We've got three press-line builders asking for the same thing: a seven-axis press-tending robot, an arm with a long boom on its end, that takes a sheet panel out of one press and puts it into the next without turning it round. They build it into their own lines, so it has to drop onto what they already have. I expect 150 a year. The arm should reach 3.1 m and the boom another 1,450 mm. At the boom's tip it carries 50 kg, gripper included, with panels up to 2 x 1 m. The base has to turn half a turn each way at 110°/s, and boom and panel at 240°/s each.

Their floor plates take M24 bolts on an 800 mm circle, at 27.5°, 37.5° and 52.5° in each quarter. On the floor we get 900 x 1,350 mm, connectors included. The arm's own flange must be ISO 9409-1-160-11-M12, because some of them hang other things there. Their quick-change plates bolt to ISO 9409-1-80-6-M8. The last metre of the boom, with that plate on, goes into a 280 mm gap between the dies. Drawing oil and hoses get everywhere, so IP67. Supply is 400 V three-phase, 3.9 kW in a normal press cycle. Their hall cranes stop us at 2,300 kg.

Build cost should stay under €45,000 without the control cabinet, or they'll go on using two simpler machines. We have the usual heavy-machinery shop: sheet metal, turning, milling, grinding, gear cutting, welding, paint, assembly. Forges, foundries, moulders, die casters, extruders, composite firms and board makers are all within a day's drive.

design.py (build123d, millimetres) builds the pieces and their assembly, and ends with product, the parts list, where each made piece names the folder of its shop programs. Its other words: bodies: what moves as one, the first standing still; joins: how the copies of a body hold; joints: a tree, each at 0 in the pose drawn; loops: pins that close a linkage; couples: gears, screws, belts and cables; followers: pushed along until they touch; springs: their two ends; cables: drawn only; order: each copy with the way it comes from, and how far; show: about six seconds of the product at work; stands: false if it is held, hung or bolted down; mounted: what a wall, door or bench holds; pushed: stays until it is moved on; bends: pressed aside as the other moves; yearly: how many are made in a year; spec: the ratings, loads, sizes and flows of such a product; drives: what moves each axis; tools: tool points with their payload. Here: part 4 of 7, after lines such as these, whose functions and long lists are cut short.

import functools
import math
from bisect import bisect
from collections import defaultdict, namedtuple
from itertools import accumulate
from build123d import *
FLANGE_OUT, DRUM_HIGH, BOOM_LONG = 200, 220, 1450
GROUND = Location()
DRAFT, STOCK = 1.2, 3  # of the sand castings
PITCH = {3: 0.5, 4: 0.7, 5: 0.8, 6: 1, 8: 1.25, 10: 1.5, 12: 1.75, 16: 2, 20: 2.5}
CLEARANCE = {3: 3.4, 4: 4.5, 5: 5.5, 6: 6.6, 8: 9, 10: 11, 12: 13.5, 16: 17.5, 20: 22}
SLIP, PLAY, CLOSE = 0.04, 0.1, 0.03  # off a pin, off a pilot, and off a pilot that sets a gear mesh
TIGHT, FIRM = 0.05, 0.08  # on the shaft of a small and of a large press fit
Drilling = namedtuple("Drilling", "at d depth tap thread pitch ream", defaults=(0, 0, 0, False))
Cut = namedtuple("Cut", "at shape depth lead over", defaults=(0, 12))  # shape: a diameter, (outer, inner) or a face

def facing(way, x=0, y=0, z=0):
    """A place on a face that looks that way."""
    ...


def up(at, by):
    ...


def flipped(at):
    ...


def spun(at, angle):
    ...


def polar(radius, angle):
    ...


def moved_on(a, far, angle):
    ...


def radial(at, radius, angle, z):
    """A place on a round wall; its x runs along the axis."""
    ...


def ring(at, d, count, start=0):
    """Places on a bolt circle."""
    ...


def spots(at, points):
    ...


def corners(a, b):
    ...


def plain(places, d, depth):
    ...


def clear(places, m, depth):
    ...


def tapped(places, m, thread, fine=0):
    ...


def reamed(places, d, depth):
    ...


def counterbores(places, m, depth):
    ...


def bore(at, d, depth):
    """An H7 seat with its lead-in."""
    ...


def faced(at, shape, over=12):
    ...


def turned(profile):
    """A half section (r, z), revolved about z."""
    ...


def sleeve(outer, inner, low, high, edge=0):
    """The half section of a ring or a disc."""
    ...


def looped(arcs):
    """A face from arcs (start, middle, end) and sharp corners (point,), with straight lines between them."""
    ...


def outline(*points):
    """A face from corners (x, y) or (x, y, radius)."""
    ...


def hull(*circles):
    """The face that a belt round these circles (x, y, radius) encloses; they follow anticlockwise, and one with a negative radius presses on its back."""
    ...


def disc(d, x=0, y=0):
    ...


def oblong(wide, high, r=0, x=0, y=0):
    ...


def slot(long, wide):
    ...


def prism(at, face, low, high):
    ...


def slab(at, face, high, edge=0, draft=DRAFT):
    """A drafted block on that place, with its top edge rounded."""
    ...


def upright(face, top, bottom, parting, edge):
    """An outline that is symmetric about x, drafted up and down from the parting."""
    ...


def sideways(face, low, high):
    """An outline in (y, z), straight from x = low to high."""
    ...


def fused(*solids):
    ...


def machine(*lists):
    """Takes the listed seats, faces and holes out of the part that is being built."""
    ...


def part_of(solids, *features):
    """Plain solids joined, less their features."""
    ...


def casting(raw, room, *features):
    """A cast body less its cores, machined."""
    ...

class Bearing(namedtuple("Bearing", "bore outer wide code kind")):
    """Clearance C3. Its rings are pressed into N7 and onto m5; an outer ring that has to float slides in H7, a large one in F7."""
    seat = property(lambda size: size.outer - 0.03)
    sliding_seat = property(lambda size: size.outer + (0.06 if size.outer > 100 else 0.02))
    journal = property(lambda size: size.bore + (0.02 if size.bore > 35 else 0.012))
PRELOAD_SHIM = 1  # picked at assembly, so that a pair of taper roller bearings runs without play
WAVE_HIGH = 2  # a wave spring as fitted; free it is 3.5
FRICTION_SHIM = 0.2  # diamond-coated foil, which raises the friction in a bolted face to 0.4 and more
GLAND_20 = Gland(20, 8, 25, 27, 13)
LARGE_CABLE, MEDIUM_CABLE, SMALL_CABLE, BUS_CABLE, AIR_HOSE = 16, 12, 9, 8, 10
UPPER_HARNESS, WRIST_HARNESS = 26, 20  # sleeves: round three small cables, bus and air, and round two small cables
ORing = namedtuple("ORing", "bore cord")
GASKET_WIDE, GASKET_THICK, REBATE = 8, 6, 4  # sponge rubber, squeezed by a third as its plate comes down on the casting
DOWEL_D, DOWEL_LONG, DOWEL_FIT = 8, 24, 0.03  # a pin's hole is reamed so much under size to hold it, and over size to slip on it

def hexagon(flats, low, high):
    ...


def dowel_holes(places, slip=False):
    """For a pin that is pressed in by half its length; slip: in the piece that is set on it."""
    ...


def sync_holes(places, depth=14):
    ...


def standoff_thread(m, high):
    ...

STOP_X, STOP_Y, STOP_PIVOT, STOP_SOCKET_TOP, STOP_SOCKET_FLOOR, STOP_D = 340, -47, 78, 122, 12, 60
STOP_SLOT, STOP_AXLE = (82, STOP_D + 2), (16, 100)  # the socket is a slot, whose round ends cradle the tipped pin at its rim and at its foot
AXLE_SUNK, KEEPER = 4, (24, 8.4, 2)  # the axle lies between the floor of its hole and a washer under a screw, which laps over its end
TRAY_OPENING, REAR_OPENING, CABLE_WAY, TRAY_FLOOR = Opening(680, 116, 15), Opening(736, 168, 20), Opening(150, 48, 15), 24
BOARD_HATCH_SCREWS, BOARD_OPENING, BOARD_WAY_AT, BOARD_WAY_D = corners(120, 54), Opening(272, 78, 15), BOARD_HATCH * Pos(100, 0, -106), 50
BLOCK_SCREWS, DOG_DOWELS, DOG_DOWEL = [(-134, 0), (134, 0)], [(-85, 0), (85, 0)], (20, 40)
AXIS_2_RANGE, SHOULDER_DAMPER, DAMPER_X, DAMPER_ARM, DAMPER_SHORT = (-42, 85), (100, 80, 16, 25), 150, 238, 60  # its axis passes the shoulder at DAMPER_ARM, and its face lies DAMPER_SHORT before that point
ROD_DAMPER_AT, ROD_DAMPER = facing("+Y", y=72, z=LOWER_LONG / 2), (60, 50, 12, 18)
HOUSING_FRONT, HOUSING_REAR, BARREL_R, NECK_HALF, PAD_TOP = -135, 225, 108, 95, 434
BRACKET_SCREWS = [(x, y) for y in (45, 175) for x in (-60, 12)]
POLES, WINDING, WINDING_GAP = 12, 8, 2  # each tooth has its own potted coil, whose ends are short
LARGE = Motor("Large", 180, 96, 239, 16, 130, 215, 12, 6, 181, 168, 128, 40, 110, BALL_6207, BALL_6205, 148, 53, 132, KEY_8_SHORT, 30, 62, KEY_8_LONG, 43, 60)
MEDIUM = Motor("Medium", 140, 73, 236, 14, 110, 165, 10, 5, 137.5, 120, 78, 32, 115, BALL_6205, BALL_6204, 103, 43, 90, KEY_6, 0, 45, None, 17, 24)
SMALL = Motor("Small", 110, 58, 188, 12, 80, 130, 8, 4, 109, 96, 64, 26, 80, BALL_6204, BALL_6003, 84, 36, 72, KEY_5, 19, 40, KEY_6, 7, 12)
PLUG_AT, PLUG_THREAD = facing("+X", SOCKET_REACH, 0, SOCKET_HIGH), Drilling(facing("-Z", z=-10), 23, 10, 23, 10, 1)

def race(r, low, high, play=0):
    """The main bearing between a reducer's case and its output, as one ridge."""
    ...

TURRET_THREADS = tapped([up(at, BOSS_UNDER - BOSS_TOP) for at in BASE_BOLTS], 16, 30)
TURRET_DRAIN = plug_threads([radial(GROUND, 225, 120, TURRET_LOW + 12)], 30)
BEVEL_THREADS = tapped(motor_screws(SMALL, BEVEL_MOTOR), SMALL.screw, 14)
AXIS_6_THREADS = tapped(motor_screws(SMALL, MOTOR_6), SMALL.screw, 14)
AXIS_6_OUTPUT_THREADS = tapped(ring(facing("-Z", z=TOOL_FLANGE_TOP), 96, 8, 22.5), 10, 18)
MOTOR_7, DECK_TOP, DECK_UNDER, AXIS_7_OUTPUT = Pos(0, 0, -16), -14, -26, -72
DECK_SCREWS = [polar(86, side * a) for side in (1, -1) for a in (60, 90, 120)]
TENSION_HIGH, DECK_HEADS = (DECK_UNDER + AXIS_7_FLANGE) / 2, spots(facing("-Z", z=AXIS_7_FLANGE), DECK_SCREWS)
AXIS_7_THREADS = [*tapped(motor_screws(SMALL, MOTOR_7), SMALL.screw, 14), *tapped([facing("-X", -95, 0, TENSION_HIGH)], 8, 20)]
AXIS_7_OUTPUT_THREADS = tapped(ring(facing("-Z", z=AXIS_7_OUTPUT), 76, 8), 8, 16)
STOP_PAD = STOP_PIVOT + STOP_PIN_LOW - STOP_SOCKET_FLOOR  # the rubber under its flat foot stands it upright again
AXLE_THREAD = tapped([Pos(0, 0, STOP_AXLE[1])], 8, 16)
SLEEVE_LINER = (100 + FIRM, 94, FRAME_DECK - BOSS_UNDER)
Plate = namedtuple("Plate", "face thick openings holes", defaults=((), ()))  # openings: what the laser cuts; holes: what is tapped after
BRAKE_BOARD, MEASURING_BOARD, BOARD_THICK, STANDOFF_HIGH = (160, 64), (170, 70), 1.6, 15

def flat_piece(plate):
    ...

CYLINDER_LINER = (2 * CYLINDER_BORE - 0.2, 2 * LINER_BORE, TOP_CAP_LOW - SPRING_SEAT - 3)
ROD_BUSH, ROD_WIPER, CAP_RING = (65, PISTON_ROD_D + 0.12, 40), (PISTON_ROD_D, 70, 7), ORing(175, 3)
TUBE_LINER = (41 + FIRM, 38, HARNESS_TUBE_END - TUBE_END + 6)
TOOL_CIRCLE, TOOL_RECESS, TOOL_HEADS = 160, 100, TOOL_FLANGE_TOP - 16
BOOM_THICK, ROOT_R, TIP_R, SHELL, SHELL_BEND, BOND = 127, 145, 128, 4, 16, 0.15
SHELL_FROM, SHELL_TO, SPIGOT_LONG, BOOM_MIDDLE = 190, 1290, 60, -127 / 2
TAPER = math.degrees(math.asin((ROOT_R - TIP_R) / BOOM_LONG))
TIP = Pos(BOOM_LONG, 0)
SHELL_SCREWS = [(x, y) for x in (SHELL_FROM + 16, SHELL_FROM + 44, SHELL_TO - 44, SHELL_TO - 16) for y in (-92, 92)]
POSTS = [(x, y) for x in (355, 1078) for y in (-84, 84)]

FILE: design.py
DRUM_R, DRUM_WALL, DRUM_FOOT, DRUM_PILOT, DRUM_CIRCLE, DRUM_FLANGE, DRUM_ROOF = 100, 8, 125, 194, 228, 16, DRUM_HIGH - 14
DRUM_ROWS, DRUM_ROW_HIGH, ELBOW_HIGH = [-37.5 + 90 * k for k in range(4)], [35 + 47 * k for k in range(4)], 150
DUCT = Pos(BOOM_LONG, 0, -55) * Rot(0, 0, 2.5)  # its long leg runs along x
DUCT_D, DUCT_OUT, DUCT_ROOT, DUCT_TO = 70, 176, -1510, -70
DUCT_BENDS, DUCT_MOUTH = [(-1790, 0, 50), (-1811, -77, 50), (-1642, -DUCT_OUT, 170)], 250  # x, y, radius; its end is cut to the root's inside
CLAMPS_AT, CLAMP_WIDE, FOOT_THICK = (140, 780, 1320), 64, 12
HOSE_D, HOSE_FROM, HOSE_SWEEP = 88, -98, 152
BLOCK_BRACKET = Rot(0, 0, 49) * Pos(164, 0)  # x runs away from the drum
BLOCK_FEET = [(-20, -22), (4, -22)]
TOOL_WAY = Rot(0, 0, 210)  # the tool's lines go down from the drum to the duct through a slot along its x
HOSE_END = spun(DUCT, HOSE_SWEEP)
UNDER_BOOM = -BOOM_THICK - DUCT.position.Z
HOSE_FOOT = [facing("-Z", x, -93, UNDER_BOOM) for x in (-12, 4)]  # where the hose ends


def half_width(x):
    return ROOT_R - x * math.tan(math.radians(TAPER))


def clamp_screws(x):
    return [facing("-Z", x + dx, 31 - half_width(x), -BOOM_THICK) for dx in (-18, 18)]


DRUM_BORE, DRUM_MOUTH = DRUM_R - DRUM_WALL, 40
DRUM_PROFILE = [(DRUM_BORE, -4), (DRUM_PILOT / 2 - PLAY / 2, -4, 1), (DRUM_PILOT / 2 - PLAY / 2, 0), (DRUM_FOOT, 0, 1), (DRUM_FOOT, DRUM_FLANGE, 1), (DRUM_R, DRUM_FLANGE, 3), (DRUM_R, DRUM_HIGH, 3),
                (TOOL_RECESS / 2 - PLAY / 2, DRUM_HIGH), (TOOL_RECESS / 2 - PLAY / 2, DRUM_HIGH + 6, 1), (DRUM_MOUTH, DRUM_HIGH + 6), (DRUM_MOUTH, DRUM_ROOF), (DRUM_BORE, DRUM_ROOF, 2)]
DRUM_DOWEL, *DRUM_TOP_SCREWS = ring(facing("-Z", z=DRUM_ROOF), TOOL_CIRCLE, 12)
DRUM_SCREWS, BOOM_DOWEL = ring(Pos(0, 0, DRUM_FLANGE), DRUM_CIRCLE, 12, 15), Pos(DRUM_CIRCLE / 2, 0)
ELBOW_FEET, SADDLE = [radial(GROUND, DRUM_R, 180 + a, ELBOW_HIGH + z) for a, z in corners(23, 26)], 8
DRUM_GROMMET, DRUM_OUTLETS = (6, 16, DRUM_WALL), [radial(GROUND, DRUM_R, DRUM_ROWS[1], z) for z in DRUM_ROW_HIGH[1:3]]
DRUM_BLANKS = [radial(GROUND, DRUM_R, a, z) for a in DRUM_ROWS for z in DRUM_ROW_HIGH if a != DRUM_ROWS[1] or z not in DRUM_ROW_HIGH[1:3]]
DRUM_INLET, INLET_D, LANE = radial(GROUND, DRUM_R, 180, ELBOW_HIGH), 32, 6.5
DRUM_LANES = [(LANE, LANE, SMALL_CABLE), (LANE, -LANE, 6), (-LANE, -LANE, 8), (-LANE, LANE, 8)]  # across, up and diameter: motor 7, signals, the gripper's air, the changer's twin hose
DUCT_LANES = [(0, -10, 6), (0, 0, 8), (0, 10, 8)]
DRUM_HOLES = [*clear([flipped(up(at, -14)) for at in DRUM_TOP_SCREWS], 12, 14), *reamed([flipped(up(DRUM_DOWEL, -14))], 12 - DOWEL_FIT, 17), *clear(DRUM_SCREWS, 10, DRUM_FLANGE), *tapped(ELBOW_FEET, 6, 11),
              *plain(DRUM_OUTLETS + DRUM_BLANKS, 16, 10), *plain([DRUM_INLET], INLET_D, 12), *reamed([flipped(BOOM_DOWEL)], DOWEL_D + DOWEL_FIT, DRUM_FLANGE + 2)]


def make_drum():
    return part_of(turned(DRUM_PROFILE), DRUM_HOLES)


def boom_end(x, toward, inset=0, past=0):
    """The plan of a cast end: round about x, square where the shell begins."""
    end = (SHELL_FROM - 0.5 + past) if toward > 0 else (SHELL_TO + 0.5 - past)
    return hull((x, 0, half_width(x) - inset), *[(end - 2 * toward, side * toward * (half_width(end) - inset - 2), 2) for side in (-1, 1)])


def end_body(x, toward):
    """Its rounded edges run on to the shoulder, against which the spigot stands."""
    end = SHELL_FROM - 0.5 if toward > 0 else SHELL_TO + 0.5
    span = lambda inset, past: outline(*[(u, v) for u, v in ((x - 200 * toward, -200), (end + past * toward, -200), (end + past * toward, 200), (x - 200 * toward, 200))])
    parts = []
    for inset, past, top, edge in ((-0.6, 0, STOCK, 24), (5.5, SPIGOT_LONG, STOCK - SHELL, 27)):
        long = fused(*upright(hull((0, 0, ROOT_R - inset), (BOOM_LONG, 0, TIP_R - inset)), top, -BOOM_THICK - top, BOOM_MIDDLE, edge))
        parts.append(long & fused(*upright(span(inset, past), 20, -BOOM_THICK - 20, BOOM_MIDDLE, 0)))
    return fused(*parts)


def end_room(x, toward):
    """The belt's channel, and the lighter room beside it."""
    mouth = (SHELL_FROM if toward > 0 else SHELL_TO) + toward * (SPIGOT_LONG + 5)
    return [prism(GROUND, oblong(abs(mouth - x), 156, 0, (mouth + x) / 2), -117, -45), prism(GROUND, oblong(abs(mouth - x) - 128, 156, 0, (mouth + x) / 2 + 64 * toward), -60, -12),
            slab(Pos(0, 0, -100), boom_end(x, toward, 14, SPIGOT_LONG + 5), 55, 0, 0)]


def end_faces(x, toward):
    """The top and its land for the shell, then the same from below."""
    land = (SHELL_FROM if toward > 0 else SHELL_TO) + toward * (SPIGOT_LONG + 8) / 2 - toward / 2
    return [[faced(at, boom_end(x, toward, -6, 4), 5), Cut(at, oblong(SPIGOT_LONG + 8, 300, 0, land), SHELL + BOND, over=1)] for at in (GROUND, facing("-Z", z=-BOOM_THICK))]


def shell_threads(toward):
    near = [p for p in SHELL_SCREWS if (p[0] < BOOM_LONG / 2) == (toward > 0)]
    return tapped(spots(Pos(0, 0, -SHELL), near) + spots(facing("-Z", z=SHELL - BOOM_THICK), near), 8, 15)


BELT_PITCH, BELT_TEETH, PULLEY_TEETH, BELT_LOW, BELT_WIDE = 14, 236, 29, -112, 37
PULLEY_R = PULLEY_TEETH * BELT_PITCH / math.tau
GROOVE_D, TOOTH_EDGE, PULLEY_RIM = 9, 1.6, PULLEY_R - 1.4  # ISO 13050, 14M: a round groove 6.1 deep that opens through the rounded tips
BELT_CENTRES = (BELT_TEETH - PULLEY_TEETH) * BELT_PITCH / 2
DRIVE = Pos(BOOM_LONG - BELT_CENTRES, 0)
ROOT_UNDER, ROOT_COVER_D, ROOT_COVER_THICK = facing("-Z", z=-BOOM_THICK), 236, 3
ROOT_COVER_SCREWS = [polar(109, 30 + 60 * k + 22 * (k == 0) - 22 * (k == 5)) for k in range(6)]
TENSION_HEAD = facing("-X", -136, 0, TENSION_HIGH)
ROOT_TOP = [*end_faces(0, 1)[0], bore(GROUND, DRUM_PILOT, -DECK_TOP), *[Cut(DRIVE * Pos(x, y, DECK_TOP), slot(15, CLEARANCE[8]), 16, over=1) for x, y in DECK_SCREWS]]
ROOT_BOTTOM = [*end_faces(0, 1)[1], Cut(ROOT_UNDER, ROOT_COVER_D + 1, ROOT_COVER_THICK), faced(facing("-Z", z=DECK_UNDER), 199, 5)]
ROOT_HOLES = [*tapped([up(at, -DRUM_FLANGE) for at in DRUM_SCREWS], 10, 16), *shell_threads(1), *tapped(clamp_screws(CLAMPS_AT[0]) + spots(BLOCK_BRACKET, BLOCK_FEET), 6, 15),
              *tapped(spots(up(ROOT_UNDER, -ROOT_COVER_THICK), ROOT_COVER_SCREWS), 5, 9), *clear([TENSION_HEAD], 8, 18), *dowel_holes([BOOM_DOWEL])]


@functools.cache
def boom_root_body():
    return end_body(0, 1)


def boom_root_room():
    with BuildPart() as room:
        add(end_room(0, 1))
        add([prism(GROUND, disc(200), -140, DECK_UNDER - STOCK), prism(GROUND, disc(158), -40, 10), prism(GROUND, disc(DRUM_PILOT - 2 * STOCK), DECK_TOP + STOCK, 10), prism(GROUND, disc(DUCT_MOUTH), -100, DECK_UNDER - STOCK)])
        add(prism(GROUND, oblong(200, 252, 12, 160), -100, DECK_UNDER - STOCK))
        add(prism(DUCT * facing("+X", DUCT_ROOT), disc(DUCT_D + 2), -120, 0) - prism(GROUND, disc(DUCT_MOUTH - 4), -100, 0))
        add([prism(TENSION_HEAD, disc(22), 0, 20), prism(TOOL_WAY, oblong(46, 28, 6, 97), -40, 10)])
    return room.part


def make_boom_root():
    return casting(boom_root_body(), boom_root_room(), *[[cut] for cut in ROOT_TOP[:3] + ROOT_BOTTOM], ROOT_TOP[3:], ROOT_HOLES)


def nut_bar():
    """It lies on the slotted deck, so that the drive's screws are worked from below"""
    arcs = [tuple(Vector(*polar(r, 90 + way * a)) for a in (-38, 0, 38)) for r, way in ((95, 1), (77, -1))]
    return Plate(looped(arcs), 8, holes=tapped(spots(Pos(0, 0, 8), DECK_SCREWS[:3]), 8, 11))


def make_nut_bar():
    return flat_piece(nut_bar())


TIP_PLATE_R, TIP_PLATE, TIP_CIRCLE, TIP_COVER_D, TIP_OPENING = 121, 18, 226, 162, 140
TIP_BEARING = Bearing(90, 210, 25, "RU148", "crossed roller")
TIP_BEARING_LOW, TIP_OUTER_CIRCLE, TIP_INNER_CIRCLE, TIP_SEAL = -TIP_PLATE - TIP_BEARING.wide, 187, 112, (110, 150, 10)
TIP_SCREWS = ring(GROUND, TIP_CIRCLE, 12, 15)
TIP_TOP = [*end_faces(BOOM_LONG, -1)[0], Cut(TIP, 2 * TIP_PLATE_R + 1, TIP_PLATE), bore(up(TIP, -TIP_PLATE), TIP_BEARING.outer + PLAY, 29)]
TIP_BOTTOM = [*end_faces(BOOM_LONG, -1)[1], bore(TIP * ROOT_UNDER, TIP_SEAL[1], 13)]
TORQUE_ANGLE = 300
TORQUE_PIN = Rot(0, 0, TORQUE_ANGLE) * facing("-Z", 92, 0, -BOOM_THICK)  # it keeps the rotary feed-through's ring from turning
TIP_HOLES = [*dowel_holes([TIP * TORQUE_PIN]), *tapped([TIP * up(at, -TIP_PLATE) for at in TIP_SCREWS], 6, 14), *shell_threads(-1), *tapped(clamp_screws(CLAMPS_AT[2]), 6, 15), *tapped([HOSE_END * at for at in HOSE_FOOT], 6, 13),
             *sync_holes([TIP * ROOT_UNDER * Pos(107, 0)])]


@functools.cache
def boom_tip_body():
    return end_body(BOOM_LONG, -1)


def boom_tip_room():
    with BuildPart() as room:
        add(end_room(BOOM_LONG, -1))
        add([prism(TIP, disc(TIP_BEARING.outer - 2 * STOCK), -117, 10), prism(TIP, disc(TIP_SEAL[1] - 2 * STOCK), -140, -100), prism(TIP, disc(2 * TIP_PLATE_R - 5), STOCK - TIP_PLATE, 10)])
    return room.part


def make_boom_tip():
    return casting(boom_tip_body(), boom_tip_room(), *[[cut] for cut in TIP_TOP + TIP_BOTTOM], TIP_HOLES)


def shell_bends():
    """Where the flat top ends, on the side at +y."""
    return [(x, half_width(x) - SHELL - SHELL_BEND) for x in (SHELL_FROM, SHELL_TO)]


def shell_openings():
    return [disc(CLEARANCE[8], *at) for at in SHELL_SCREWS + POSTS]


CLINCH_HOLE, CLINCH_THREAD = 8.75, tapped([Pos(0, 0, 2.2)], 6, 6.3)
SHELL_HOLES = plain([ROOT_UNDER.inverse() * at for at in clamp_screws(CLAMPS_AT[1])], CLINCH_HOLE, 6)  # in the lower one


def make_clinch_nut():
    shank = (CLINCH_HOLE + TIGHT) / 2
    return part_of(turned([(3, -4.1), (5.5, -4.1, 0.5), (5.5, 0), (shank, 0), (shank, 2.2, 0.2), (3, 2.2)]))


def make_boom_shell(lower):
    (x0, y0), (x1, y1) = shell_bends()
    outer = SHELL + SHELL_BEND
    with BuildPart() as shell:
        with BuildSketch(Plane((x0, y0, 0), x_dir=polar(1, 90 - TAPER) + (0,), z_dir=polar(1, -TAPER) + (0,))):
            add(outline((0, 0), (outer, 0, outer), (outer, BOOM_MIDDLE), (SHELL_BEND, BOOM_MIDDLE), (SHELL_BEND, -SHELL, SHELL_BEND), (0, -SHELL)))
        extrude(amount=math.dist((x0, y0), (x1, y1)))
        mirror(about=Plane.XZ)
        add(prism(GROUND, outline((x0, -y0), (x1, -y1), (x1, y1), (x0, y0)), -SHELL, 0))
        add([prism(GROUND, face, -SHELL, 0) for face in shell_openings()], mode=Mode.SUBTRACT)
        machine(*[SHELL_HOLES] * lower)
    return shell.part


POST_PROFILE = sleeve(16, 0, SHELL - BOOM_THICK, -SHELL, 0.5)
POST_HOLES = tapped([Pos(0, 0, -SHELL), facing("-Z", z=SHELL - BOOM_THICK)], 8, 18)


def make_boom_post():
    return part_of(turned(POST_PROFILE), POST_HOLES)


def root_cover():
    return Plate(disc(ROOT_COVER_D), ROOT_COVER_THICK, [disc(CLEARANCE[5], *at) for at in ROOT_COVER_SCREWS])


def make_root_cover():
    return flat_piece(root_cover())


# Each pulley has one flange of its own, and slides into the belt's loop from that side; its second flange is a loose one
PULLEY_FLANGE, PULLEY_HEADS, HUB_LOW, CHANGER_CIRCLE, CHANGER_PILOT, TIP_HUB_D = 70, AXIS_7_OUTPUT - 18, -BOOM_THICK - 4, 80, 50, 100
TEETH_LOW, TEETH_HIGH, PULLEY_BLANK = BELT_LOW - 1, BELT_LOW + BELT_WIDE + 1, PULLEY_RIM + 0.5
CHANGER_DOWEL = facing("-Z", *polar(CHANGER_CIRCLE / 2, 30))  # the tip pulley's face is ISO 9409-1-80-6-M8
DRIVE_PULLEY_PROFILE = [(0, PULLEY_HEADS), (47, PULLEY_HEADS), (47, TEETH_LOW - 6), (PULLEY_FLANGE, TEETH_LOW - 6), (PULLEY_FLANGE, TEETH_LOW), (PULLEY_BLANK, TEETH_LOW), (PULLEY_BLANK, TEETH_HIGH),
                        (25, TEETH_HIGH, 0.6), (25, TEETH_HIGH - 5), (0, TEETH_HIGH - 5)]
TIP_PILOT = TIP_BEARING.bore / 2 - SLIP / 2
TIP_PULLEY_PROFILE = [(CHANGER_PILOT / 2, HUB_LOW, 1), (TIP_HUB_D / 2, HUB_LOW, 1), (TIP_HUB_D / 2, TEETH_LOW), (PULLEY_BLANK, TEETH_LOW), (PULLEY_BLANK, TEETH_HIGH), (PULLEY_FLANGE, TEETH_HIGH),
                      (PULLEY_FLANGE, TIP_BEARING_LOW, 0.6), (TIP_PILOT, TIP_BEARING_LOW), (TIP_PILOT, TIP_BEARING_LOW + 6, 1), (CHANGER_PILOT / 2, TIP_BEARING_LOW + 6, 1)]
TIP_FLANGE_PROFILE = [((TIP_HUB_D - FIRM) / 2, HUB_LOW + 0.5), (TIP_SEAL[0] / 2, HUB_LOW + 0.5, 1.5), (TIP_SEAL[0] / 2, TEETH_LOW - 3), (PULLEY_FLANGE, TEETH_LOW - 3), (PULLEY_FLANGE, TEETH_LOW, 1),
                      ((TIP_HUB_D - FIRM) / 2, TEETH_LOW, 0.8)]  # the seal runs on its sleeve
DRIVE_PULLEY_SCREWS = [up(hole.at, 18) for hole in AXIS_7_OUTPUT_THREADS]
DRIVE_PULLEY_HOLES = clear(DRIVE_PULLEY_SCREWS, 8, 18)
TIP_PULLEY_HOLES = tapped(ring(Pos(0, 0, TIP_BEARING_LOW), TIP_INNER_CIRCLE, 12), 8, 16) + tapped(ring(facing("-Z", z=HUB_LOW), CHANGER_CIRCLE, 6), 8, 18) + dowel_holes([Pos(0, 0, HUB_LOW) * CHANGER_DOWEL])
DRIVE_TURN, TIP_TURN = 90, 90 - 180 / PULLEY_TEETH  # where a groove lies


def pulley_outline(turn):
    centres, arcs = PULLEY_RIM - TOOTH_EDGE, []
    aside = 2 * math.degrees(math.asin((GROOVE_D / 2 + TOOTH_EDGE) / 2 / centres))
    for angle in (turn + 360 * k / PULLEY_TEETH for k in range(PULLEY_TEETH)):
        groove, tips = Vector(*polar(centres, angle)), []
        for centre in (Vector(*polar(centres, angle + side * aside)) for side in (-1, 1)):
            out, inward = centre.normalized(), (groove - centre).normalized()
            tips.append(tuple(centre + way * TOOTH_EDGE for way in (out, (out + inward).normalized(), inward)))
        arcs += [tips[0], (tips[0][-1], Vector(*polar(centres - GROOVE_D / 2, angle)), tips[1][-1]), tips[1][::-1]]
    return looped(arcs)


def toothed(profile, turn, holes):
    with BuildPart() as pulley:
        add(turned(profile))
        add(prism(GROUND, Face(Wire.make_circle(PULLEY_FLANGE + 1), [pulley_outline(turn).outer_wire()]), TEETH_LOW, TEETH_HIGH), mode=Mode.SUBTRACT)
        machine(holes)
    return pulley.part


def make_drive_pulley():
    return toothed(DRIVE_PULLEY_PROFILE, DRIVE_TURN, DRIVE_PULLEY_HOLES)


def make_tip_pulley():
    return toothed(TIP_PULLEY_PROFILE, TIP_TURN, TIP_PULLEY_HOLES)


def drive_flange():
    return Plate(disc(2 * PULLEY_FLANGE), AXIS_7_OUTPUT - TEETH_HIGH, [disc(50.4), *[disc(CLEARANCE[8], at.position.X, at.position.Y) for at in DRIVE_PULLEY_SCREWS]])


def make_drive_flange():
    return flat_piece(drive_flange())


def make_tip_flange():
    return part_of(turned(TIP_FLANGE_PROFILE))


def on_belt(along, inward):
    """The point so far along the pitch line, clockwise from the drive pulley's side at +y."""
    half = BELT_TEETH * BELT_PITCH / 2
    back, s, r = along % (2 * half) >= half, along % half, PULLEY_R - inward
    x, y = (s, r) if s < BELT_CENTRES else moved_on((BELT_CENTRES, 0), r, 90 - math.degrees((s - BELT_CENTRES) / PULLEY_R))
    return Vector(BELT_CENTRES - x, -y) if back else Vector(x, y)


def make_belt():
    """The fillets at the roots of its teeth are left out"""
    teeth = [tuple(on_belt(k * BELT_PITCH + along, inward) for along, inward in ((-4, 1.3), (0, 7.2), (4, 1.3))) for k in range(BELT_TEETH)]
    with BuildPart() as belt:
        add(prism(GROUND, Face(hull((0, 0, PULLEY_R + 2.6), (BELT_CENTRES, 0, PULLEY_R + 2.6)).outer_wire(), [looped(teeth).outer_wire()]), BELT_LOW, BELT_LOW + BELT_WIDE))
    return belt.part


LEDGE, BARB, TIP_RING, TIP_RING_SEAT = -10, 0.4, ORing(141, 2), -3.5  # the cover snaps under a ledge of the plate, on an O-ring
TIP_PLATE_PROFILE = [(TIP_OPENING / 2, LEDGE), (TIP_OPENING / 2 + 1, LEDGE), (TIP_OPENING / 2 + 1, 1 - TIP_PLATE), (80, 1 - TIP_PLATE), (80, -TIP_PLATE), (TIP_PLATE_R, -TIP_PLATE, 0.5), (TIP_PLATE_R, 0, 2),
                     (TIP_COVER_D / 2 + 0.3, 0), (TIP_COVER_D / 2 + 0.3, -2), (TIP_OPENING / 2 + 3, -2), (TIP_OPENING / 2 + 3, TIP_RING_SEAT), (TIP_OPENING / 2, TIP_RING_SEAT, 0.4)]
TIP_PLATE_HOLES = clear(TIP_SCREWS, 6, TIP_PLATE) + tapped(ring(facing("-Z", z=-TIP_PLATE), TIP_OUTER_CIRCLE, 12), 8, 11)
TIP_COVER_PROFILE = [(0, -2), (TIP_OPENING / 2 - 2, -2), (TIP_OPENING / 2 - 2, -14), (TIP_OPENING / 2 - 1, -14), (TIP_OPENING / 2 + BARB, -11.5), (TIP_OPENING / 2 + BARB, LEDGE - 0.15), (TIP_OPENING / 2 - 0.2, LEDGE - 0.15),
                     (TIP_OPENING / 2 - 0.2, -2), (TIP_COVER_D / 2, -2), (TIP_COVER_D / 2, 2, 1), (0, 2)]


def make_tip_plate():
    return part_of(turned(TIP_PLATE_PROFILE), TIP_PLATE_HOLES)


def make_tip_cover():
    return part_of(turned(TIP_COVER_PROFILE))


def make_tip_bearing_ring(outer):
    r, top = 71, TIP_BEARING.wide
    if outer:
        profile = [(r + 0.05, 0), (TIP_BEARING.outer / 2, 0, 1), (TIP_BEARING.outer / 2, top, 1), (r + 0.05, top), *race(r, 7, 18, 0.05)[::-1]]
    else:
        profile = [(TIP_BEARING.bore / 2, 0, 1), (r, 0), *race(r, 7, 18), (r, top), (TIP_BEARING.bore / 2, top, 1)]
    return part_of(turned(profile), clear(ring(Pos(0, 0, top), TIP_OUTER_CIRCLE if outer else TIP_INNER_CIRCLE, 12), 8, top))


# The tool's air and signals cross axis 7 in a rotary feed-through between pulley and changer, so no line moves under the tip
SWIVEL_HIGH, SWIVEL_R, SWIVEL_CORE, SWIVEL_RING = 46, 76, 52, (-32, -6)
CHANGER_HIGH, CHANGER_PORT, CHANGER_AT = 32, 80, HUB_LOW - SWIVEL_HIGH
CHANGER_SCREWS = ring(facing("-Z", z=-20), CHANGER_CIRCLE, 6)


def make_swivel_core():
    """Both faces are ISO 9409-1-80-6-M8; the changer's screws pass through it."""
    pilot, under = CHANGER_PILOT / 2, Pos(0, 0, -SWIVEL_HIGH)
    profile = [(0, 6 - SWIVEL_HIGH), (pilot, 6 - SWIVEL_HIGH), (pilot, -SWIVEL_HIGH, 1), (SWIVEL_CORE, -SWIVEL_HIGH, 1), *race(SWIVEL_CORE, -25, -13), (SWIVEL_CORE, 0), (pilot - PLAY / 2, 0), (pilot - PLAY / 2, 5, 1), (0, 5)]
    return part_of(turned(profile), clear(ring(GROUND, CHANGER_CIRCLE, 6), 8, SWIVEL_HIGH) + dowel_holes([CHANGER_DOWEL], slip=True) + dowel_holes([under * CHANGER_DOWEL]))


def make_swivel_ring():
    """With the fork that takes the boom's pin."""
    (low, high), r = SWIVEL_RING, SWIVEL_CORE + 0.05
    half = (DOWEL_D + PLAY) / 2
    fork = outline((66, -12), (102, -12, 3), (102, -half), (84, -half), (84, half), (102, half), (102, 12, 3), (66, 12))
    return part_of([turned([(r, low), (SWIVEL_R, low, 2), (SWIVEL_R, high, 2), (r, high), *race(SWIVEL_CORE, -25, -13, 0.05)[::-1]]), prism(Rot(0, 0, TORQUE_ANGLE), fork, high - 3, high + 7)])


def make_tool_changer():
    pilot = CHANGER_PILOT / 2 - PLAY / 2
    profile = [(0, -CHANGER_HIGH - 18), (24, -CHANGER_HIGH - 18, 4), (24, -CHANGER_HIGH), (CHANGER_PORT, -CHANGER_HIGH, 2), (CHANGER_PORT, -6, 2), (52, -6), (52, 0), (pilot, 0), (pilot, 5, 1), (0, 5)]
    pins = [at * turned([(0, 0), (6, 0), (6, 18, 3), (0, 18)]) for at in ring(facing("-Z", z=-CHANGER_HIGH), 126, 2)]
    return part_of([turned(profile), *pins], counterbores([up(at, CHANGER_HIGH - 20) for at in CHANGER_SCREWS], 8, CHANGER_HIGH - 20), clear(CHANGER_SCREWS, 8, 20) + dowel_holes([CHANGER_DOWEL], slip=True))


# ---------------------------------------------------------------- duct, hose and connector block
def make_duct():
    with BuildPart() as duct:
        with BuildLine():
            FilletPolyline((DUCT_TO, -DUCT_OUT), *[(x, y) for x, y, _ in DUCT_BENDS[::-1]], (DUCT_ROOT, 0), radius=[r for _, _, r in DUCT_BENDS[::-1]])
        with BuildSketch(Plane.YZ.offset(DUCT_TO)), Locations((-DUCT_OUT, 0)):
            Circle(DUCT_D / 2)
            Circle(DUCT_D / 2 - 3, mode=Mode.SUBTRACT)
        sweep()
        add(prism(DUCT.inverse(), disc(DUCT_MOUTH), -100, 0), mode=Mode.SUBTRACT)
    return duct.part


def make_hose():
    """Ribbed, straight over the duct's end and then round the tip."""
    core, straight = HOSE_D / 2 - 4, facing("+X", 0, -DUCT_OUT)
    ribs = [up(straight, x) for x in range(HOSE_FROM + 19, -10, 16)] + [Rot(0, 0, a) * straight for a in range(2, HOSE_SWEEP - 14, 5)]
    with BuildPart() as hose:
        with BuildSketch(Plane.YZ), Locations((-DUCT_OUT, 0)):
            Circle(core)
            Circle(DUCT_D / 2, mode=Mode.SUBTRACT)
        revolve(axis=Axis.Z, revolution_arc=HOSE_SWEEP)
        add(straight * turned(sleeve(2 * core, DUCT_D, HOSE_FROM, 0)))
        add([at * turned([(core - 2, 0), (HOSE_D / 2, 0, 1.5), (HOSE_D / 2, 8, 1.5), (core - 2, 8)]) for at in ribs])
    return hose.part


def make_hose_end():
    """A cup over the hose's end, on a foot under the tip; drawn in the duct's frame, turned to where the hose ends."""
    mouth, core, low = facing("+X", 0, -DUCT_OUT), HOSE_D / 2 - 4, UNDER_BOOM - FOOT_THICK
    with BuildPart() as end:
        add(mouth * turned([(0, 30), (30, 30, 6), (HOSE_D / 2 + 1, 12, 4), (HOSE_D / 2 + 1, -20), (0, -20)]))
        add(prism(GROUND, oblong(30, 111, 6, -4, -138.5), low, UNDER_BOOM))
        add(prism(GROUND, oblong(30, 36, 4, -4, -DUCT_OUT), low, -30))
        with BuildSketch(Plane.YZ), Locations((-DUCT_OUT, 0)):
            Circle(core + 0.3)
        revolve(axis=Axis.Z, revolution_arc=-15, mode=Mode.SUBTRACT)
        add(mouth * turned([(0, 0), (DUCT_D / 2, 0), (DUCT_D / 2, 10), (24, 24), (14, 24), (17, 32), (0, 32)]), mode=Mode.SUBTRACT)
        machine(clear([up(at, FOOT_THICK) for at in HOSE_FOOT], 6, FOOT_THICK))
    return end.part


def clamp_place(x):
    """On the duct's axis, beside x."""
    return DUCT * Pos((x - BOOM_LONG) / math.cos(math.radians(2.5)) - 7.7, -DUCT_OUT)


CLAMP_EAR = facing("-Y", 0, -9, -DUCT_D / 2 - 17)


def make_duct_clamp(x):
    """A slit collar on a ribbed bracket, whose foot lies under the boom."""
    screws = [clamp_place(x).inverse() * up(at, FOOT_THICK) for at in clamp_screws(x)]
    collar, low, side, reach = DUCT_D / 2 + 8, UNDER_BOOM - FOOT_THICK, round(screws[1].position.Y) - 34, round(screws[0].position.Y) + 10
    bracket = outline((0, collar - 1), (side, collar - 4, 6), (side, UNDER_BOOM), (reach, UNDER_BOOM), (reach, low), (side - 11, low, 6), (side - 11, collar - 14), (0, collar - 14))
    with BuildPart() as clamp:
        add([sideways(face, -CLAMP_WIDE / 2, CLAMP_WIDE / 2) for face in (disc(2 * collar), bracket)])
        add(sideways(outline((20, collar - 10), (side - 5, collar - 10), (side - 5, UNDER_BOOM), (side - 11, UNDER_BOOM), (20, -30)), -6, 6))
        add(sideways(oblong(18, 30, 3, 0, -DUCT_D / 2 - 12), -12, 12))
        add([sideways(disc(DUCT_D), -40, 40), sideways(oblong(2, 40, 0, 0, -DUCT_D / 2 - 15), -40, 40)], mode=Mode.SUBTRACT)
        machine(clear(screws, 6, FOOT_THICK) + clear([CLAMP_EAR], 6, 18))
    return clamp.part


BRACKET, BRACKET_BEND = 6, 10
BLOCK_WIDE, BLOCK_TALL, BLOCK_FOOT, MODULE_SCREWS = 62, 228, 32, [(0, 30), (0, 218)]

MODULE = facing("-Y")  # on the bracket's face


def angle_section(foot, leg):
    """A sheet with its foot along -x on y = 0 and its leg up, inside at x = 0."""
    return outline((-foot, 0), (BRACKET, 0, BRACKET + BRACKET_BEND), (BRACKET, leg), (0, leg), (0, BRACKET, BRACKET_BEND), (-foot, BRACKET))


BLOCK_BRACKET_HOLES = clear(spots(Pos(0, 0, BRACKET), BLOCK_FEET), 6, BRACKET) + tapped(spots(MODULE, MODULE_SCREWS), 4, 8)


def make_block_bracket():
    return part_of(sideways(angle_section(BLOCK_FOOT, BLOCK_TALL), -BLOCK_WIDE / 2, BLOCK_WIDE / 2), BLOCK_BRACKET_HOLES)


SOCKETS = [(x, 58 + 44 * k) for x in (-15, 15) for k in range(4)]
SOCKET_THREADS = tapped(spots(Pos(0, 0, 24), SOCKETS), 12, 8, 1)


def make_connector_block():
    return part_of([prism(GROUND, oblong(BLOCK_WIDE - 2, 204, 6, 0, 124), 0, 6), slab(Pos(0, 0, 6), oblong(BLOCK_WIDE - 2, 172, 4, 0, 124), 18, 2, 1)],
                   clear(spots(Pos(0, 0, 6), MODULE_SCREWS), 4, 6), SOCKET_THREADS)


def make_socket_cap():
    return part_of(turned([(0, -7), (6, -7, 0.6), (6, 0), (8.5, 0), (8.5, 6, 1), (0, 6)]))


CONDUIT_D = 65
CONDUIT_END, CUP_D = Pos(-DRUM_R - 46, 0, ELBOW_HIGH + 10) * Rot(0, -20, 0), 72  # 10 below the floor of the cup, and its mouth


def make_conduit_elbow():
    """A saddle on the drum, and the slit cup in which a clip holds the conduit"""
    inlet, heads = DRUM_INLET, [up(at, SADDLE) for at in ELBOW_FEET]
    with BuildPart() as elbow:
        add(prism(GROUND, (disc(2 * (DRUM_R + SADDLE + 1)) & oblong(60, 106, 0, -DRUM_R)).face(), ELBOW_HIGH - 38, ELBOW_HIGH + 38))
        add([CONDUIT_END * turned([(0, -52), (26, -52), (CONDUIT_D / 2 + 6, -30), (CONDUIT_D / 2 + 6, 14), (CUP_D / 2, 18), (CUP_D / 2, 44, 1), (0, 44)]), prism(inlet, disc(54), -6, 30)])
        add([CONDUIT_END * turned([(0, -46), (22, -46), (CONDUIT_D / 2 - 3, -28), (CONDUIT_D / 2 - 3, 10), (CONDUIT_D / 2 + 0.3, 10), (CONDUIT_D / 2 + 0.3, 45), (0, 45)]),
             prism(inlet, disc(42), -10, 40), prism(GROUND, disc(2 * DRUM_R), 0, DRUM_HIGH)], mode=Mode.SUBTRACT)
        add([prism(spun(CONDUIT_END, angle), oblong(90, 3), 20, 46) for angle in (45, 135)], mode=Mode.SUBTRACT)
        machine(counterbores(heads, 6, 0), clear(heads, 6, SADDLE + 1))
    return elbow.part


# ---------------------------------------------------------------- valve bracket on the arm housing, in the upper arm's frame
DRESS_TOP, DRESS_WALL, DRESS_LEFT, DRESS_FRONT, DRESS_REAR = PAD_TOP + BRACKET, -110, 28, -18, 500
WALL_EDGE = [(DRESS_REAR, 505), (DRESS_REAR - 20, 590), (DRESS_REAR - 75, 590), (330, 575), (110, 575), (DRESS_FRONT, 470)]  # from the rear forward
GUIDE_X, GUIDE_HIGH, GUIDE_D, GUIDE_FROM, GUIDE_TO, CONDUIT_HIGH = -30, DRESS_TOP + 24, 35, -645, 112, 560
HOLDERS_Y, HOLDER_THICK = (90, 4, -620), 40
BOX_AT, BOX_SIZE, BOX_LID = Pos(-22, 445, DRESS_TOP), (164, 160, 84), 16
BOX_THREADS = tapped([facing("-Z", x, y) for x, y in corners(40, 45)], 5, 8)
FILTER_AT, FILTER_PORT = Pos(2, 292, DRESS_TOP), 86
FILTER_THREADS = tapped([facing("-Z", x) for x in (-12, 12)], 5, 8)
VALVE_AT, SWITCH_AT, SHUT_OFF_AT = facing("+X", DRESS_WALL, 205, 595), facing("+X", DRESS_WALL, 185, 490), facing("+X", DRESS_WALL, 452, 572)
VALVE_THREADS, SWITCH_THREADS, SHUT_OFF_THREADS = (tapped([facing("-Z", x, y) for x, y in points], 5, 8) for points in ([(-60, -36), (60, -36)], [(-30, 0), (30, 0)], [(-14, 0), (14, 0)]))
DRESS_UNITS = [(BOX_AT, BOX_THREADS), (FILTER_AT, FILTER_THREADS), (VALVE_AT, VALVE_THREADS), (SWITCH_AT, SWITCH_THREADS), (SHUT_OFF_AT, SHUT_OFF_THREADS)]
DRESS_BRACKET_HOLES = [*clear(spots(Pos(0, 0, DRESS_TOP), BRACKET_SCREWS), 10, BRACKET), *clear([Pos(GUIDE_X, y, DRESS_TOP) for y in HOLDERS_Y[:2]], 8, BRACKET),
                       *clear([up(at * hole.at, BRACKET) for at, holes in DRESS_UNITS for hole in holes], 5, BRACKET)]
GUIDE_HOLES = tapped([facing("-Z", GUIDE_X, y, GUIDE_HIGH - GUIDE_D / 2) for y in HOLDERS_Y], 8, 20)
HOLDER_TALL, HOLDER_EAR, HOLDER_TOP = 96, facing("+X", 14, 66), Pos(0, 0, HOLDER_THICK / 2)  # about the conduit, along z
HOLDER_CUTS = [Cut(HOLDER_TOP, CONDUIT_D + 0.3, HOLDER_THICK + 0.5), Cut(HOLDER_TOP * Pos(0, GUIDE_HIGH - CONDUIT_HIGH), GUIDE_D + 0.3, HOLDER_THICK + 0.5),
               Cut(HOLDER_TOP, oblong(8.5, 84, 4.2, 0, 64), HOLDER_THICK + 0.5)]  # the slit takes a cutter
HOLDER_HOLES = clear([facing("-Y", y=DRESS_TOP - CONDUIT_HIGH)], 8, 10) + clear([HOLDER_EAR], 6, 28)
BOX_OUTLET = facing("-Y", -14, -BOX_SIZE[1] / 2, 56)
BOX_LANES = [(-LANE, LANE, SMALL_CABLE), (LANE, LANE, 6), (-LANE, -LANE, 4), (LANE, -LANE, 4)]  # motor 7, signals, valves, pressure switch
BOX_GLANDS = {d: facing("+Y", x, BOX_SIZE[1] / 2 + BOX_LID, z) for d, x, z in ((WRIST_HARNESS, -52, 62), (UPPER_HARNESS, 58, 28))}
VALVE_INLET = Pos(-50, -62, 40)
LAMP_THREADS = tapped([facing("+Y", x, BOX_SIZE[1] / 2 + BOX_LID, 68) for x in (-20, 4, 28)], 10, BOX_LID, 0.75)


def make_dress_bracket():
    section_face = angle_section(DRESS_LEFT - DRESS_WALL, 170)
    with BuildPart() as bracket:
        add(prism(facing("+Y", DRESS_WALL, 0, PAD_TOP), section_face, DRESS_FRONT, DRESS_REAR))
        add(sideways(outline((DRESS_FRONT, PAD_TOP - 1), (DRESS_REAR, PAD_TOP - 1), *WALL_EDGE), DRESS_WALL - 10, DRESS_LEFT + 1), mode=Mode.INTERSECT)
        machine(DRESS_BRACKET_HOLES)
    return bracket.part


def make_guide_rod():
    return part_of(prism(facing("+Y", GUIDE_X, 0, GUIDE_HIGH), disc(GUIDE_D), GUIDE_FROM, GUIDE_TO), GUIDE_HOLES)


def holder_outline():
    foot, collar = DRESS_TOP - CONDUIT_HIGH + 8, CONDUIT_D / 2 + 11
    side = [(18, foot, 8), (0, 0, collar), (26, math.sqrt((collar + 12) ** 2 - 26**2) + 0.1, -12), (10, HOLDER_TALL - 4, 4)]
    return hull(*side, *[(-x, y, r) for x, y, r in side[::-1]])


def make_conduit_holder():
    """It sits on the guide rod and clamps the conduit in a slit collar."""
    return part_of(prism(GROUND, holder_outline(), -HOLDER_THICK / 2, HOLDER_THICK / 2), HOLDER_CUTS[:2], HOLDER_CUTS[2:], HOLDER_HOLES)


def make_junction_box():
    wide, long, high = BOX_SIZE
    with BuildPart() as box:
        add(prism(facing("+Y", z=high / 2), oblong(wide, high, 6), -long / 2, long / 2))
        add(prism(facing("+Y", z=high / 2 + 4), oblong(wide - 8, high - 16, 3), 4 - long / 2, long), mode=Mode.SUBTRACT)
        machine(BOX_THREADS + plain([BOX_OUTLET], INLET_D, 6))
    return box.part


def make_junction_lid():
    wide, long, high = BOX_SIZE
    with BuildPart() as lid:
        add(slab(facing("+Y", 0, long / 2, high / 2), oblong(wide, high, 6), BOX_LID, 3, 0))
        add([at * turned([(0, -1), (d / 2 + 5, -1), (d / 2 + 5, 22, 3), (0, 22)]) for d, at in BOX_GLANDS.items()])
        machine([Drilling(up(at, 22), d, 40) for d, at in BOX_GLANDS.items()], LAMP_THREADS)
    return lid.part


def make_lamp():
    return part_of(turned([(0, -BOX_LID), (5, -BOX_LID, 0.5), (5, 0), (6, 0), (6, 18, 3), (0, 18)]))


def make_valve_unit():
    solids = [slab(GROUND, oblong(180, 100, 5), 40, 2, 0), *[slab(Pos(x, 6, 40), oblong(38, 76, 3), 22, 2, 0) for x in (-63, -21, 21, 63)],
              slab(Pos(108, -20), oblong(40, 46, 4), 44, 3, 0), slab(Pos(-40, 56), oblong(90, 14, 3), 34, 2, 0), prism(VALVE_INLET, oblong(36, 27, 3), -40, 0)]
    return part_of(solids, VALVE_THREADS)


def make_pressure_switch():
    return part_of([slab(GROUND, oblong(100, 56, 5), 46, 3, 0), turned([(0, 46), (20, 46), (20, 60, 2), (0, 60)])], SWITCH_THREADS)


def make_filter():
    bowl = turned([(0, 0), (20, 0, 2), (22, 64), (22, 108), (17, 108), (17, 156, 4), (0, 156)])
    ports = prism(facing("+Y", z=FILTER_PORT), disc(28), -44, 44)
    return part_of([bowl, prism(GROUND, oblong(46, 50, 5), FILTER_PORT - 22, FILTER_PORT + 22), ports], FILTER_THREADS)


STEM = facing("+Y", 14, 66, 24)  # the top of the shut-off valve's neck


def make_shut_off_valve():
    solids = [prism(GROUND, oblong(52, 44, 6), 0, 46), facing("+X", z=24) * hexagon(32, -48, 48), prism(STEM, disc(20), -46, 0)]
    return part_of(solids, SHUT_OFF_THREADS)


def make_shut_off_lever():
    return part_of([prism(STEM, hull((0, 0, 12), (-120, 0, 7)), 0, 10), prism(STEM * facing("-X", -112, 0, 5), disc(18), 0, 36)])


# ---------------------------------------------------------------- the list of pieces
PIECES, PLACES, BODIES, JOINS, WHERE = {}, defaultdict(list), defaultdict(list), [], {}
GREY, BLACK, CARBON, STEEL, BRIGHT = "#c9cbc8 paint", "black paint", "#34362f paint", "steel", "aluminium"


def xyz(at):
    return [round(v, 3) for v in at.position]


def pointing(at, way=(0, 0, 1)):
    return [round(v, 6) for v in (at * Pos(*way)).position - at.position]


def made(material, finish, *names):
    PIECES.update({name: {"folder": name.lower().replace(" ", "_"), "material": material, "finish": finish} for name in names})


def bought(name, sold_as, material, finish, grams, holes=(), stud=None):
    """holes: its tapped holes; stud: diameter, pitch and length of a thread that points down from its origin."""
    threads = [{"male": False, "d": h.tap, "pitch": h.pitch, "from": xyz(h.at), "to": xyz(up(h.at, -h.thread))} for h in holes]
    threads += [{"male": True, "d": stud[0], "pitch": stud[1], "from": [0, 0, 0], "to": [0, 0, -stud[2]]}] if stud else []
    PIECES[name] = {"bought": sold_as, "material": material, "finish": finish, "grams": round(grams, 1)} | ({"threads": threads} if threads else {})
    return name


def steel_grams(outer, inner, high, share=1):
    return share * 0.00785 * math.pi / 4 * (outer**2 - inner**2) * high


made("ductile iron", GREY, "Base", "Frame", "Shoulder cover", "Lower arm", "Crank", "Parallel rod", "Arm housing", "Gear case", "Gear cover", "Arm tube", "Arm extension", "Wrist fork", "Tilt body")
made("aluminium A356", GREY, "Left wrist cover", "Right wrist cover", "Tilt cap")
made("aluminium A356", CARBON, "Boom root", "Boom tip")
made("aluminium A356", BRIGHT, "Drum")
made("aluminium 5052-H32", CARBON, "Upper boom shell", "Lower boom shell", "Root cover")
made("aluminium 6061-T6", CARBON, "Tip plate")
made("aluminium 6061-T6", BRIGHT, "Boom post", "Guide rod")
made("aluminium 7075-T6", BRIGHT, "Drive pulley", "Tip pulley")
made("acetal (POM)", "white plastic", "Tip cover")
made("mild steel S235", GREY, "Connector plate", "Board hatch", "Housing hatch", "Stop block")
made("mild steel S235", "#3a3b3c paint", "Tray hatch")
made("structural steel S355", BLACK, "Dress bracket", "Block bracket", "Nut bar")
made("structural steel S355", GREY, "Balancer tube", "Balancer top cap", "Balancer end cap", "Balancer eye", "Eye washer")
made("structural steel S355", STEEL, "Cable sleeve", "Piston", "Harness tube")
made("stainless steel 304", STEEL, "Drive flange", "Tip flange")
made("hardened shaft steel", "chrome", "Piston rod")
made("bearing steel 100Cr6", "ground steel", "Seal ring")
made("alloy steel 42CrMo4", GREY, "Rod pin", "Rod pin cap", "Left elbow shaft", "Right elbow shaft", "Stop pin", "Stop dog")
made("alloy steel 42CrMo4", STEEL, "Outer crank shaft", "Inner crank shaft", "Foot pin", "Gear shaft", "Idler hub", "Idler bush", "Trunnion")
made("alloy steel 42CrMo4", "#47494a paint", "Tool flange")
made("case-hardening steel 16MnCr5", STEEL, "First wheel", "Second wheel", "Third wheel", "First layshaft", "Second layshaft", "Tilt wheel", "Tilt idler", "Tilt pinion")
made("spring steel", "blackened steel", "Outer spring", "Inner spring")
made("PA12", "black plastic", "Spring guide", "Button guard", "Root duct clamp", "Middle duct clamp", "Tip duct clamp", "Hose end", "Conduit elbow")
made("acetal (POM)", "black plastic", "Conduit holder")
made("FR4", "green", "Measurement board", "Brake release board")
for m in (LARGE, MEDIUM, SMALL):
    made("aluminium 6061-T6", GREY, f"{m.size} motor flange", f"{m.size} motor housing", f"{m.size} motor lid")
    made("aluminium 6061-T6", BRIGHT, f"{m.size} motor shield")
    made("case-hardening steel 16MnCr5" if m is MEDIUM else "alloy steel 42CrMo4", STEEL, f"{m.size} motor shaft")
    servo, brake = f"frameless servo motor {m.stator} x {m.stack}, 400 V, {m.torque} N m, 4500 rpm", f"servo holding brake, spring-applied, {m.holding} N m at rest, 24 V, bore {m.rear.bore}, {m.brake} x {m.brake_high}"
    bought(f"{m.size} stator", servo, "laminated silicon steel, copper", "copper", steel_grams(m.stator, m.air, m.stack + WINDING))
    bought(f"{m.size} rotor", servo, "steel with neodymium magnets", "nickel", steel_grams(m.air, m.rotor, m.stack, 0.7 if m is LARGE else 0.9))
    bought(f"{m.size} brake body", brake, "mild steel S235", "zinc steel", steel_grams(m.brake, m.rear.bore + 17, m.brake_high, 0.6))
    bought(f"{m.size} brake disc", brake, "steel hub, aluminium disc with linings", "black linings", steel_grams(m.brake_circle, m.rear.bore, 9, 0.45))
    bought(f"{m.size} wave spring", f"wave spring washer for a {m.rear.outer} mm bearing, 0.4 thick, 3.5 free, {2 * m.rear.outer} N at {WAVE_HIGH}", "spring steel", "blackened steel", steel_grams(m.rear.outer, m.rear.outer - 6, 0.4))
    PIECES[f"{m.size} wave spring"]["flexible"] = True
bought("Motor socket", "angled motor socket M23, rotatable, keyed, 4 power contacts 630 V 30 A and 10 signal contacts, IP67", "zinc", "nickel", 70, stud=(20, 1.5, 6))
PIECES["Motor socket"]["threads"].append({"male": True, "d": PLUG_THREAD.tap, "pitch": PLUG_THREAD.pitch, "from": xyz(up(PLUG_AT, -PLUG_THREAD.thread)), "to": xyz(PLUG_AT)})
bought("Motor plug", "motor plug M23, keyed, 4 power contacts 630 V 30 A and 10 signal contacts, cable 9 to 16, IP67", "zinc", "nickel", 80, [PLUG_THREAD])
bought("Cable coupling", "cable coupling M23, keyed, 4 power contacts 630 V 30 A and 10 signal contacts, cable 9, IP67", "zinc", "nickel", 80, stud=(PLUG_THREAD.tap, PLUG_THREAD.pitch, PLUG_THREAD.thread))
bought("Resolver stator", "frameless resolver size 15, up to 7 V at 10 kHz, ratio 0.5", "laminated silicon steel, copper", "steel", 65)
bought("Resolver rotor", "frameless resolver size 15, up to 7 V at 10 kHz, ratio 0.5", "laminated silicon steel, copper", "copper", 25)

RATIOS = {1: 185, 2: 203.5, 3: 203.5, 5: 90, 6: 105, 7: 89}  # of the bought reducers
for unit, sold_as, finishes, kilograms, holes in (
        ("Turret", f"hollow cycloidal reducer 570, {RATIOS[1]}:1, 4900 N m", (GREY, "blackened steel"), (72, 80, 0.5), (TURRET_DRAIN, TURRET_THREADS)),
        ("Shoulder", f"cycloidal reducer 444, {RATIOS[2]}:1, 7000 N m", (GREY, STEEL), (38, 62, 0.5), ((), ())),
        ("Bevel", f"bevel planetary gearbox 144, {RATIOS[5]}:1, 560 N m, 3 arc minutes, splined shaft", (STEEL, STEEL), (9, 1.6, 0.23), (BEVEL_THREADS, ())),
        ("Axis 6", f"cycloidal reducer 164, {RATIOS[6]}:1, 600 N m, main bearing for 1660 N m lasting and 3320 at a stop", (GREY, STEEL), (5.5, 3.2, 0.23), (AXIS_6_THREADS, AXIS_6_OUTPUT_THREADS)),
        ("Axis 7", f"cycloidal reducer 150, {RATIOS[7]}:1, 410 N m", (STEEL, STEEL), (4, 2.2, 0.23), (AXIS_7_THREADS, AXIS_7_OUTPUT_THREADS))):
    for part, finish, kg, threads in zip(("case", "output", "input"), (*finishes, STEEL), kilograms, (*holes, ())):
        bought(f"{unit} {part}", sold_as, "hardened steel", finish, 1000 * kg, threads)

PIECES.update({"Nut M6": {"bought": "ISO7040 M6"}, "Stud": {"bought": "ROD M20x56"}})
bought("Oil plug", "taper screw plug DIN906 M12x1.5, steel, hexagon socket 6", "mild steel S235", "blackened steel", 6.9, stud=(12, 1.5, 10))
for name, d, long in (("Dog dowel", *DOG_DOWEL), ("Tool dowel", 12, 24), ("Dowel", DOWEL_D, DOWEL_LONG)):
    bought(name, f"hardened dowel pin {d} m6 x {long}, steel, ISO 8734", "bearing steel 100Cr6", "ground steel", steel_grams(d, 0, long))
bought("Diamond pin", f"hardened diamond locating pin {DOWEL_D} m6 x {DOWEL_LONG}, steel, head relieved to two lands", "bearing steel 100Cr6", "ground steel", steel_grams(DOWEL_D, 0, DOWEL_LONG, 0.8))
for inner, outer in ((55, 68), (80, 100)):
    bought(f"Shim ring {inner}", f"shim ring {inner} x {outer} x {PRELOAD_SHIM}, steel, DIN 988", "steel strip, cold rolled", STEEL, steel_grams(outer, inner, PRELOAD_SHIM))
bought("Cable gland M20", f"cable gland M20 x 1.5, cable to {GLAND_20.cable} mm, nylon, IP68", "PA6", "light grey plastic", 12, stud=(GLAND_20.thread, 1.5, GLAND_20.long))
for name, outer, grams in (("Axis 4 friction shim", 78, 4), ("Axis 5 friction shim", 78, 4), ("Tube friction shim", 116, 6)):
    bought(name, f"diamond-coated friction shim {outer} x {FRICTION_SHIM}, cut to the hole pattern", "steel strip, cold rolled", "nickel", grams)
for name, size, grams in (("Shoulder damper", SHOULDER_DAMPER, 1050), ("Rod damper", ROD_DAMPER, 210)):
    bought(name, "polyurethane end-stop damper {} x {}, 92 Shore A, on a steel plate, stud M{} x {}".format(*size), "polyurethane rubber", "black rubber", grams, stud=(size[2], PITCH[size[2]], size[3]))
bought("Cable holder", f"hinged cable clip {UPPER_HARNESS}, rubber-lined, on an M10 post", "mild steel S235", "zinc steel", 95, stud=(10, 1.5, 15))
for name, (outer, inner, long) in (("Sleeve liner", SLEEVE_LINER), ("Tube liner", TUBE_LINER)):
    bought(name, f"polyamide liner {outer:.0f} x {inner} with a collar, {long} long", "PA6", "white plastic", steel_grams(outer, inner, long, 0.145))
bought("Cylinder liner", "polyamide tube {:.0f} x {:.0f}, oil-filled, {} long".format(*CYLINDER_LINER), "PA6", "black plastic", steel_grams(*CYLINDER_LINER, 0.145))
bought("Rod wiper", "wiper ring {} x {} x {} in a steel case, nbr".format(*ROD_WIPER), "rubber NBR", "black rubber", 22)
bought("Vent", "membrane vent plug M12 x 1.5, IP67, oil-repellent", "PA6", "light grey plastic", 3, stud=(12, 1.5, 10))
for name, sold_as, grams in (("Arm transit", "an opening 90 x 70, two cables", 130), ("Housing transit", "an opening 64 x 42, one cable", 50), ("Cover transit", "a 54 mm hole, one cable", 55),
                             ("Box transit", "a 32 mm hole, cables 9, 6, 4 and 4", 20), ("Drum transit", "a 32 mm hole, cables 9, 8, 8 and 6", 18), ("Duct transit", "a 64 mm hole, three cables", 75)):
    bought(name, f"split cable transit for {sold_as}", "rubber EPDM", "black rubber", grams)
for name, opening in (("Tray gasket", TRAY_OPENING), ("Panel gasket", REAR_OPENING), ("Hatch gasket", BOARD_OPENING)):
    bought(name, f"self-adhesive EPDM sponge strip {GASKET_WIDE} x {GASKET_THICK}, joined to a frame", "foam", "black rubber", 0.015 * (opening.wide + opening.high))
for d in (CUP_D, HOSE_D - 8):
    bought(f"Hose clip {d}", "worm-drive hose clip 70 to 90, band 12, DIN 3017", "stainless steel 304", "blackened steel", 35)
bought("Stop pad", f"rubber disc {STOP_D} x {STOP_PAD}, 50 Shore A", "rubber NBR", "black rubber", 48)
bought("Stop axle", "parallel pin {} m6 x {} with a puller thread M8, unhardened steel, ISO 8733".format(*STOP_AXLE), "steel C45", "ground steel", 150, AXLE_THREAD)
bought("Buffer", "rubber buffer 58 x 26, stud M8", "rubber NR", "black rubber", 95, stud=(8, 1.25, 10))
bought("Large sealing cap", "sealing cap VK 140 x 12", "rubber NBR", "black rubber", 170)
bought("Small sealing cap", "sealing cap VK 90 x 8", "rubber NBR", "black rubber", 65)
bought("Keeper washer", "large plain washer ISO 7093, {1} x {0} x {2}".format(*KEEPER), "steel C45", GREY, steel_grams(*KEEPER))
bought("Support ring", "support ring DIN 988 50 x 62 x 2", "spring steel", STEEL, 16)
bought("Circlip 50", "shaft circlip DIN 471 50 x 2, groove 47 x 2.15", "spring steel", "blackened steel", 10)
bought("Rod bush", "wrapped composite bush 60 x 65 x 40", "bronze and PTFE on steel", "bronze", 140)
bought("Guide band", "piston guide tape 9.6 x 1.5, cut to length", "PTFE", "bronze", 23)
PIECES["Guide band"]["flexible"] = True
bought("Drum plug", "blanking grommet for a 16 mm hole, wall 8", "rubber EPDM", "black rubber", 3)
bought("Drum grommet", "sealing grommet for a 16 mm hole, cable 6, wall 8", "rubber EPDM", "black rubber", 3)
bought("Tray transit", "split cable transit for an opening 150 x 48, six cables", "rubber EPDM", "black rubber", 165)
bought("Cheek transit", "split cable transit for a 50 mm hole, two cables", "rubber EPDM", "black rubber", 50)
bought("Earth terminal", "cable lug for an M6 earth screw, 4 to 6 mm2", "copper, tinned", "tin", 2.1)
bought("Board standoff", "hexagon standoff M4 x 15, male and female", "brass C360", "nickel", 4, standoff_thread(4, STANDOFF_HIGH), (4, 0.7, 4))
bought("Boom stud", "hexagon standoff M8 x 25, male and female", "stainless steel 304", "steel", 28, standoff_thread(8, 25), (8, 1.25, 14))
bought("Power connector", "heavy-duty connector size 24, 500 V 40 A, keyed, with hood", "aluminium A380", "grey paint", 620)
bought("Signal connector", "heavy-duty connector size 10, 250 V 10 A, keyed, with hood", "aluminium A380", "grey paint", 380)
bought("Air inlet", "bulkhead air coupling M16 x 1.5, DN 8, 10 bar", "brass CW617N", "nickel", 70, stud=(16, 1.5, 8))
bought("Button cap", "sealing boot for a push button, hole 13", "silicone", "black rubber", 0.9)
bought("Light pipe", "panel light pipe 5 x 19", "PC", "clear", 0.5)
bought("Clinch nut", "self-clinching nut M6, hole 8.75", "stainless steel 304", "steel", 3, CLINCH_THREAD)
bought("Battery", "lithium primary battery pack 7.2 V 17 Ah, fused", "ABS", "black plastic", 230)
bought("Belt", f"carbon-cord timing belt {BELT_PITCH}M, {BELT_WIDE} wide, endless, {BELT_TEETH * BELT_PITCH} long, {BELT_TEETH} teeth", "polyurethane rubber", "black rubber", 970)
PIECES["Belt"]["flexible"] = True
bought("Tip bearing outer ring", "bolted crossed roller bearing 90 x 210 x 25, through holes", "bearing steel 100Cr6", "ground steel", 3040)
bought("Tip bearing inner ring", "bolted crossed roller bearing 90 x 210 x 25, through holes", "bearing steel 100Cr6", "ground steel", 1860)
bought("Tool changer", "pneumatic tool changer 160, master plate, 150 kg", "aluminium 7075-T6", BRIGHT, 2400)
for name, grams in (("Feed-through ring", 1100), ("Feed-through core", 1300)):
    bought(name, "rotary feed-through for robots, ISO 9409-1-80, 4 air ways 10 bar and 6 slip rings 24 V 2 A, IP67", "aluminium 7075-T6", BRIGHT, grams)
bought("Duct", "preformed cable duct 70 x 3 with return bend", "PA6", "#4b4c4e plastic", 1450)
bought("Hose", "corrugated cable hose NW 70", "PA6", "black plastic", 420)
bought("Connector block", "I/O block IP67, 24 V, 8 x M12", "PBT-GF30", "#38496e plastic", 450, SOCKET_THREADS)
bought("Socket cap", "screw plug for an M12 socket", "PA6", "white plastic", 2, stud=(12, 1, 7))
bought("Junction box", "junction box 164 x 84 x 176 with terminals and brass inserts, IP67", "PBT-GF30", "black plastic", 900, BOX_THREADS)
bought("Junction lid", "junction box 164 x 84 x 176 with terminals and brass inserts, IP67", "PBT-GF30", "#e3dc1e plastic", 220, LAMP_THREADS)
bought("Lamp", "screw-in pilot lamp M10 x 0.75, LED, 24 V", "PC", "red plastic", 4, stud=(10, 0.75, BOX_LID))
bought("Valve unit", "solenoid valve terminal, 4 valves 5/2, 24 V 4 W", "aluminium 6061-T6", "#b9b7cf paint", 2100, VALVE_THREADS)
bought("Pressure switch", "pressure switch 0 to 10 bar, 24 V, with brass inserts", "PBT-GF30", "#b4b4b4 plastic", 260, SWITCH_THREADS)
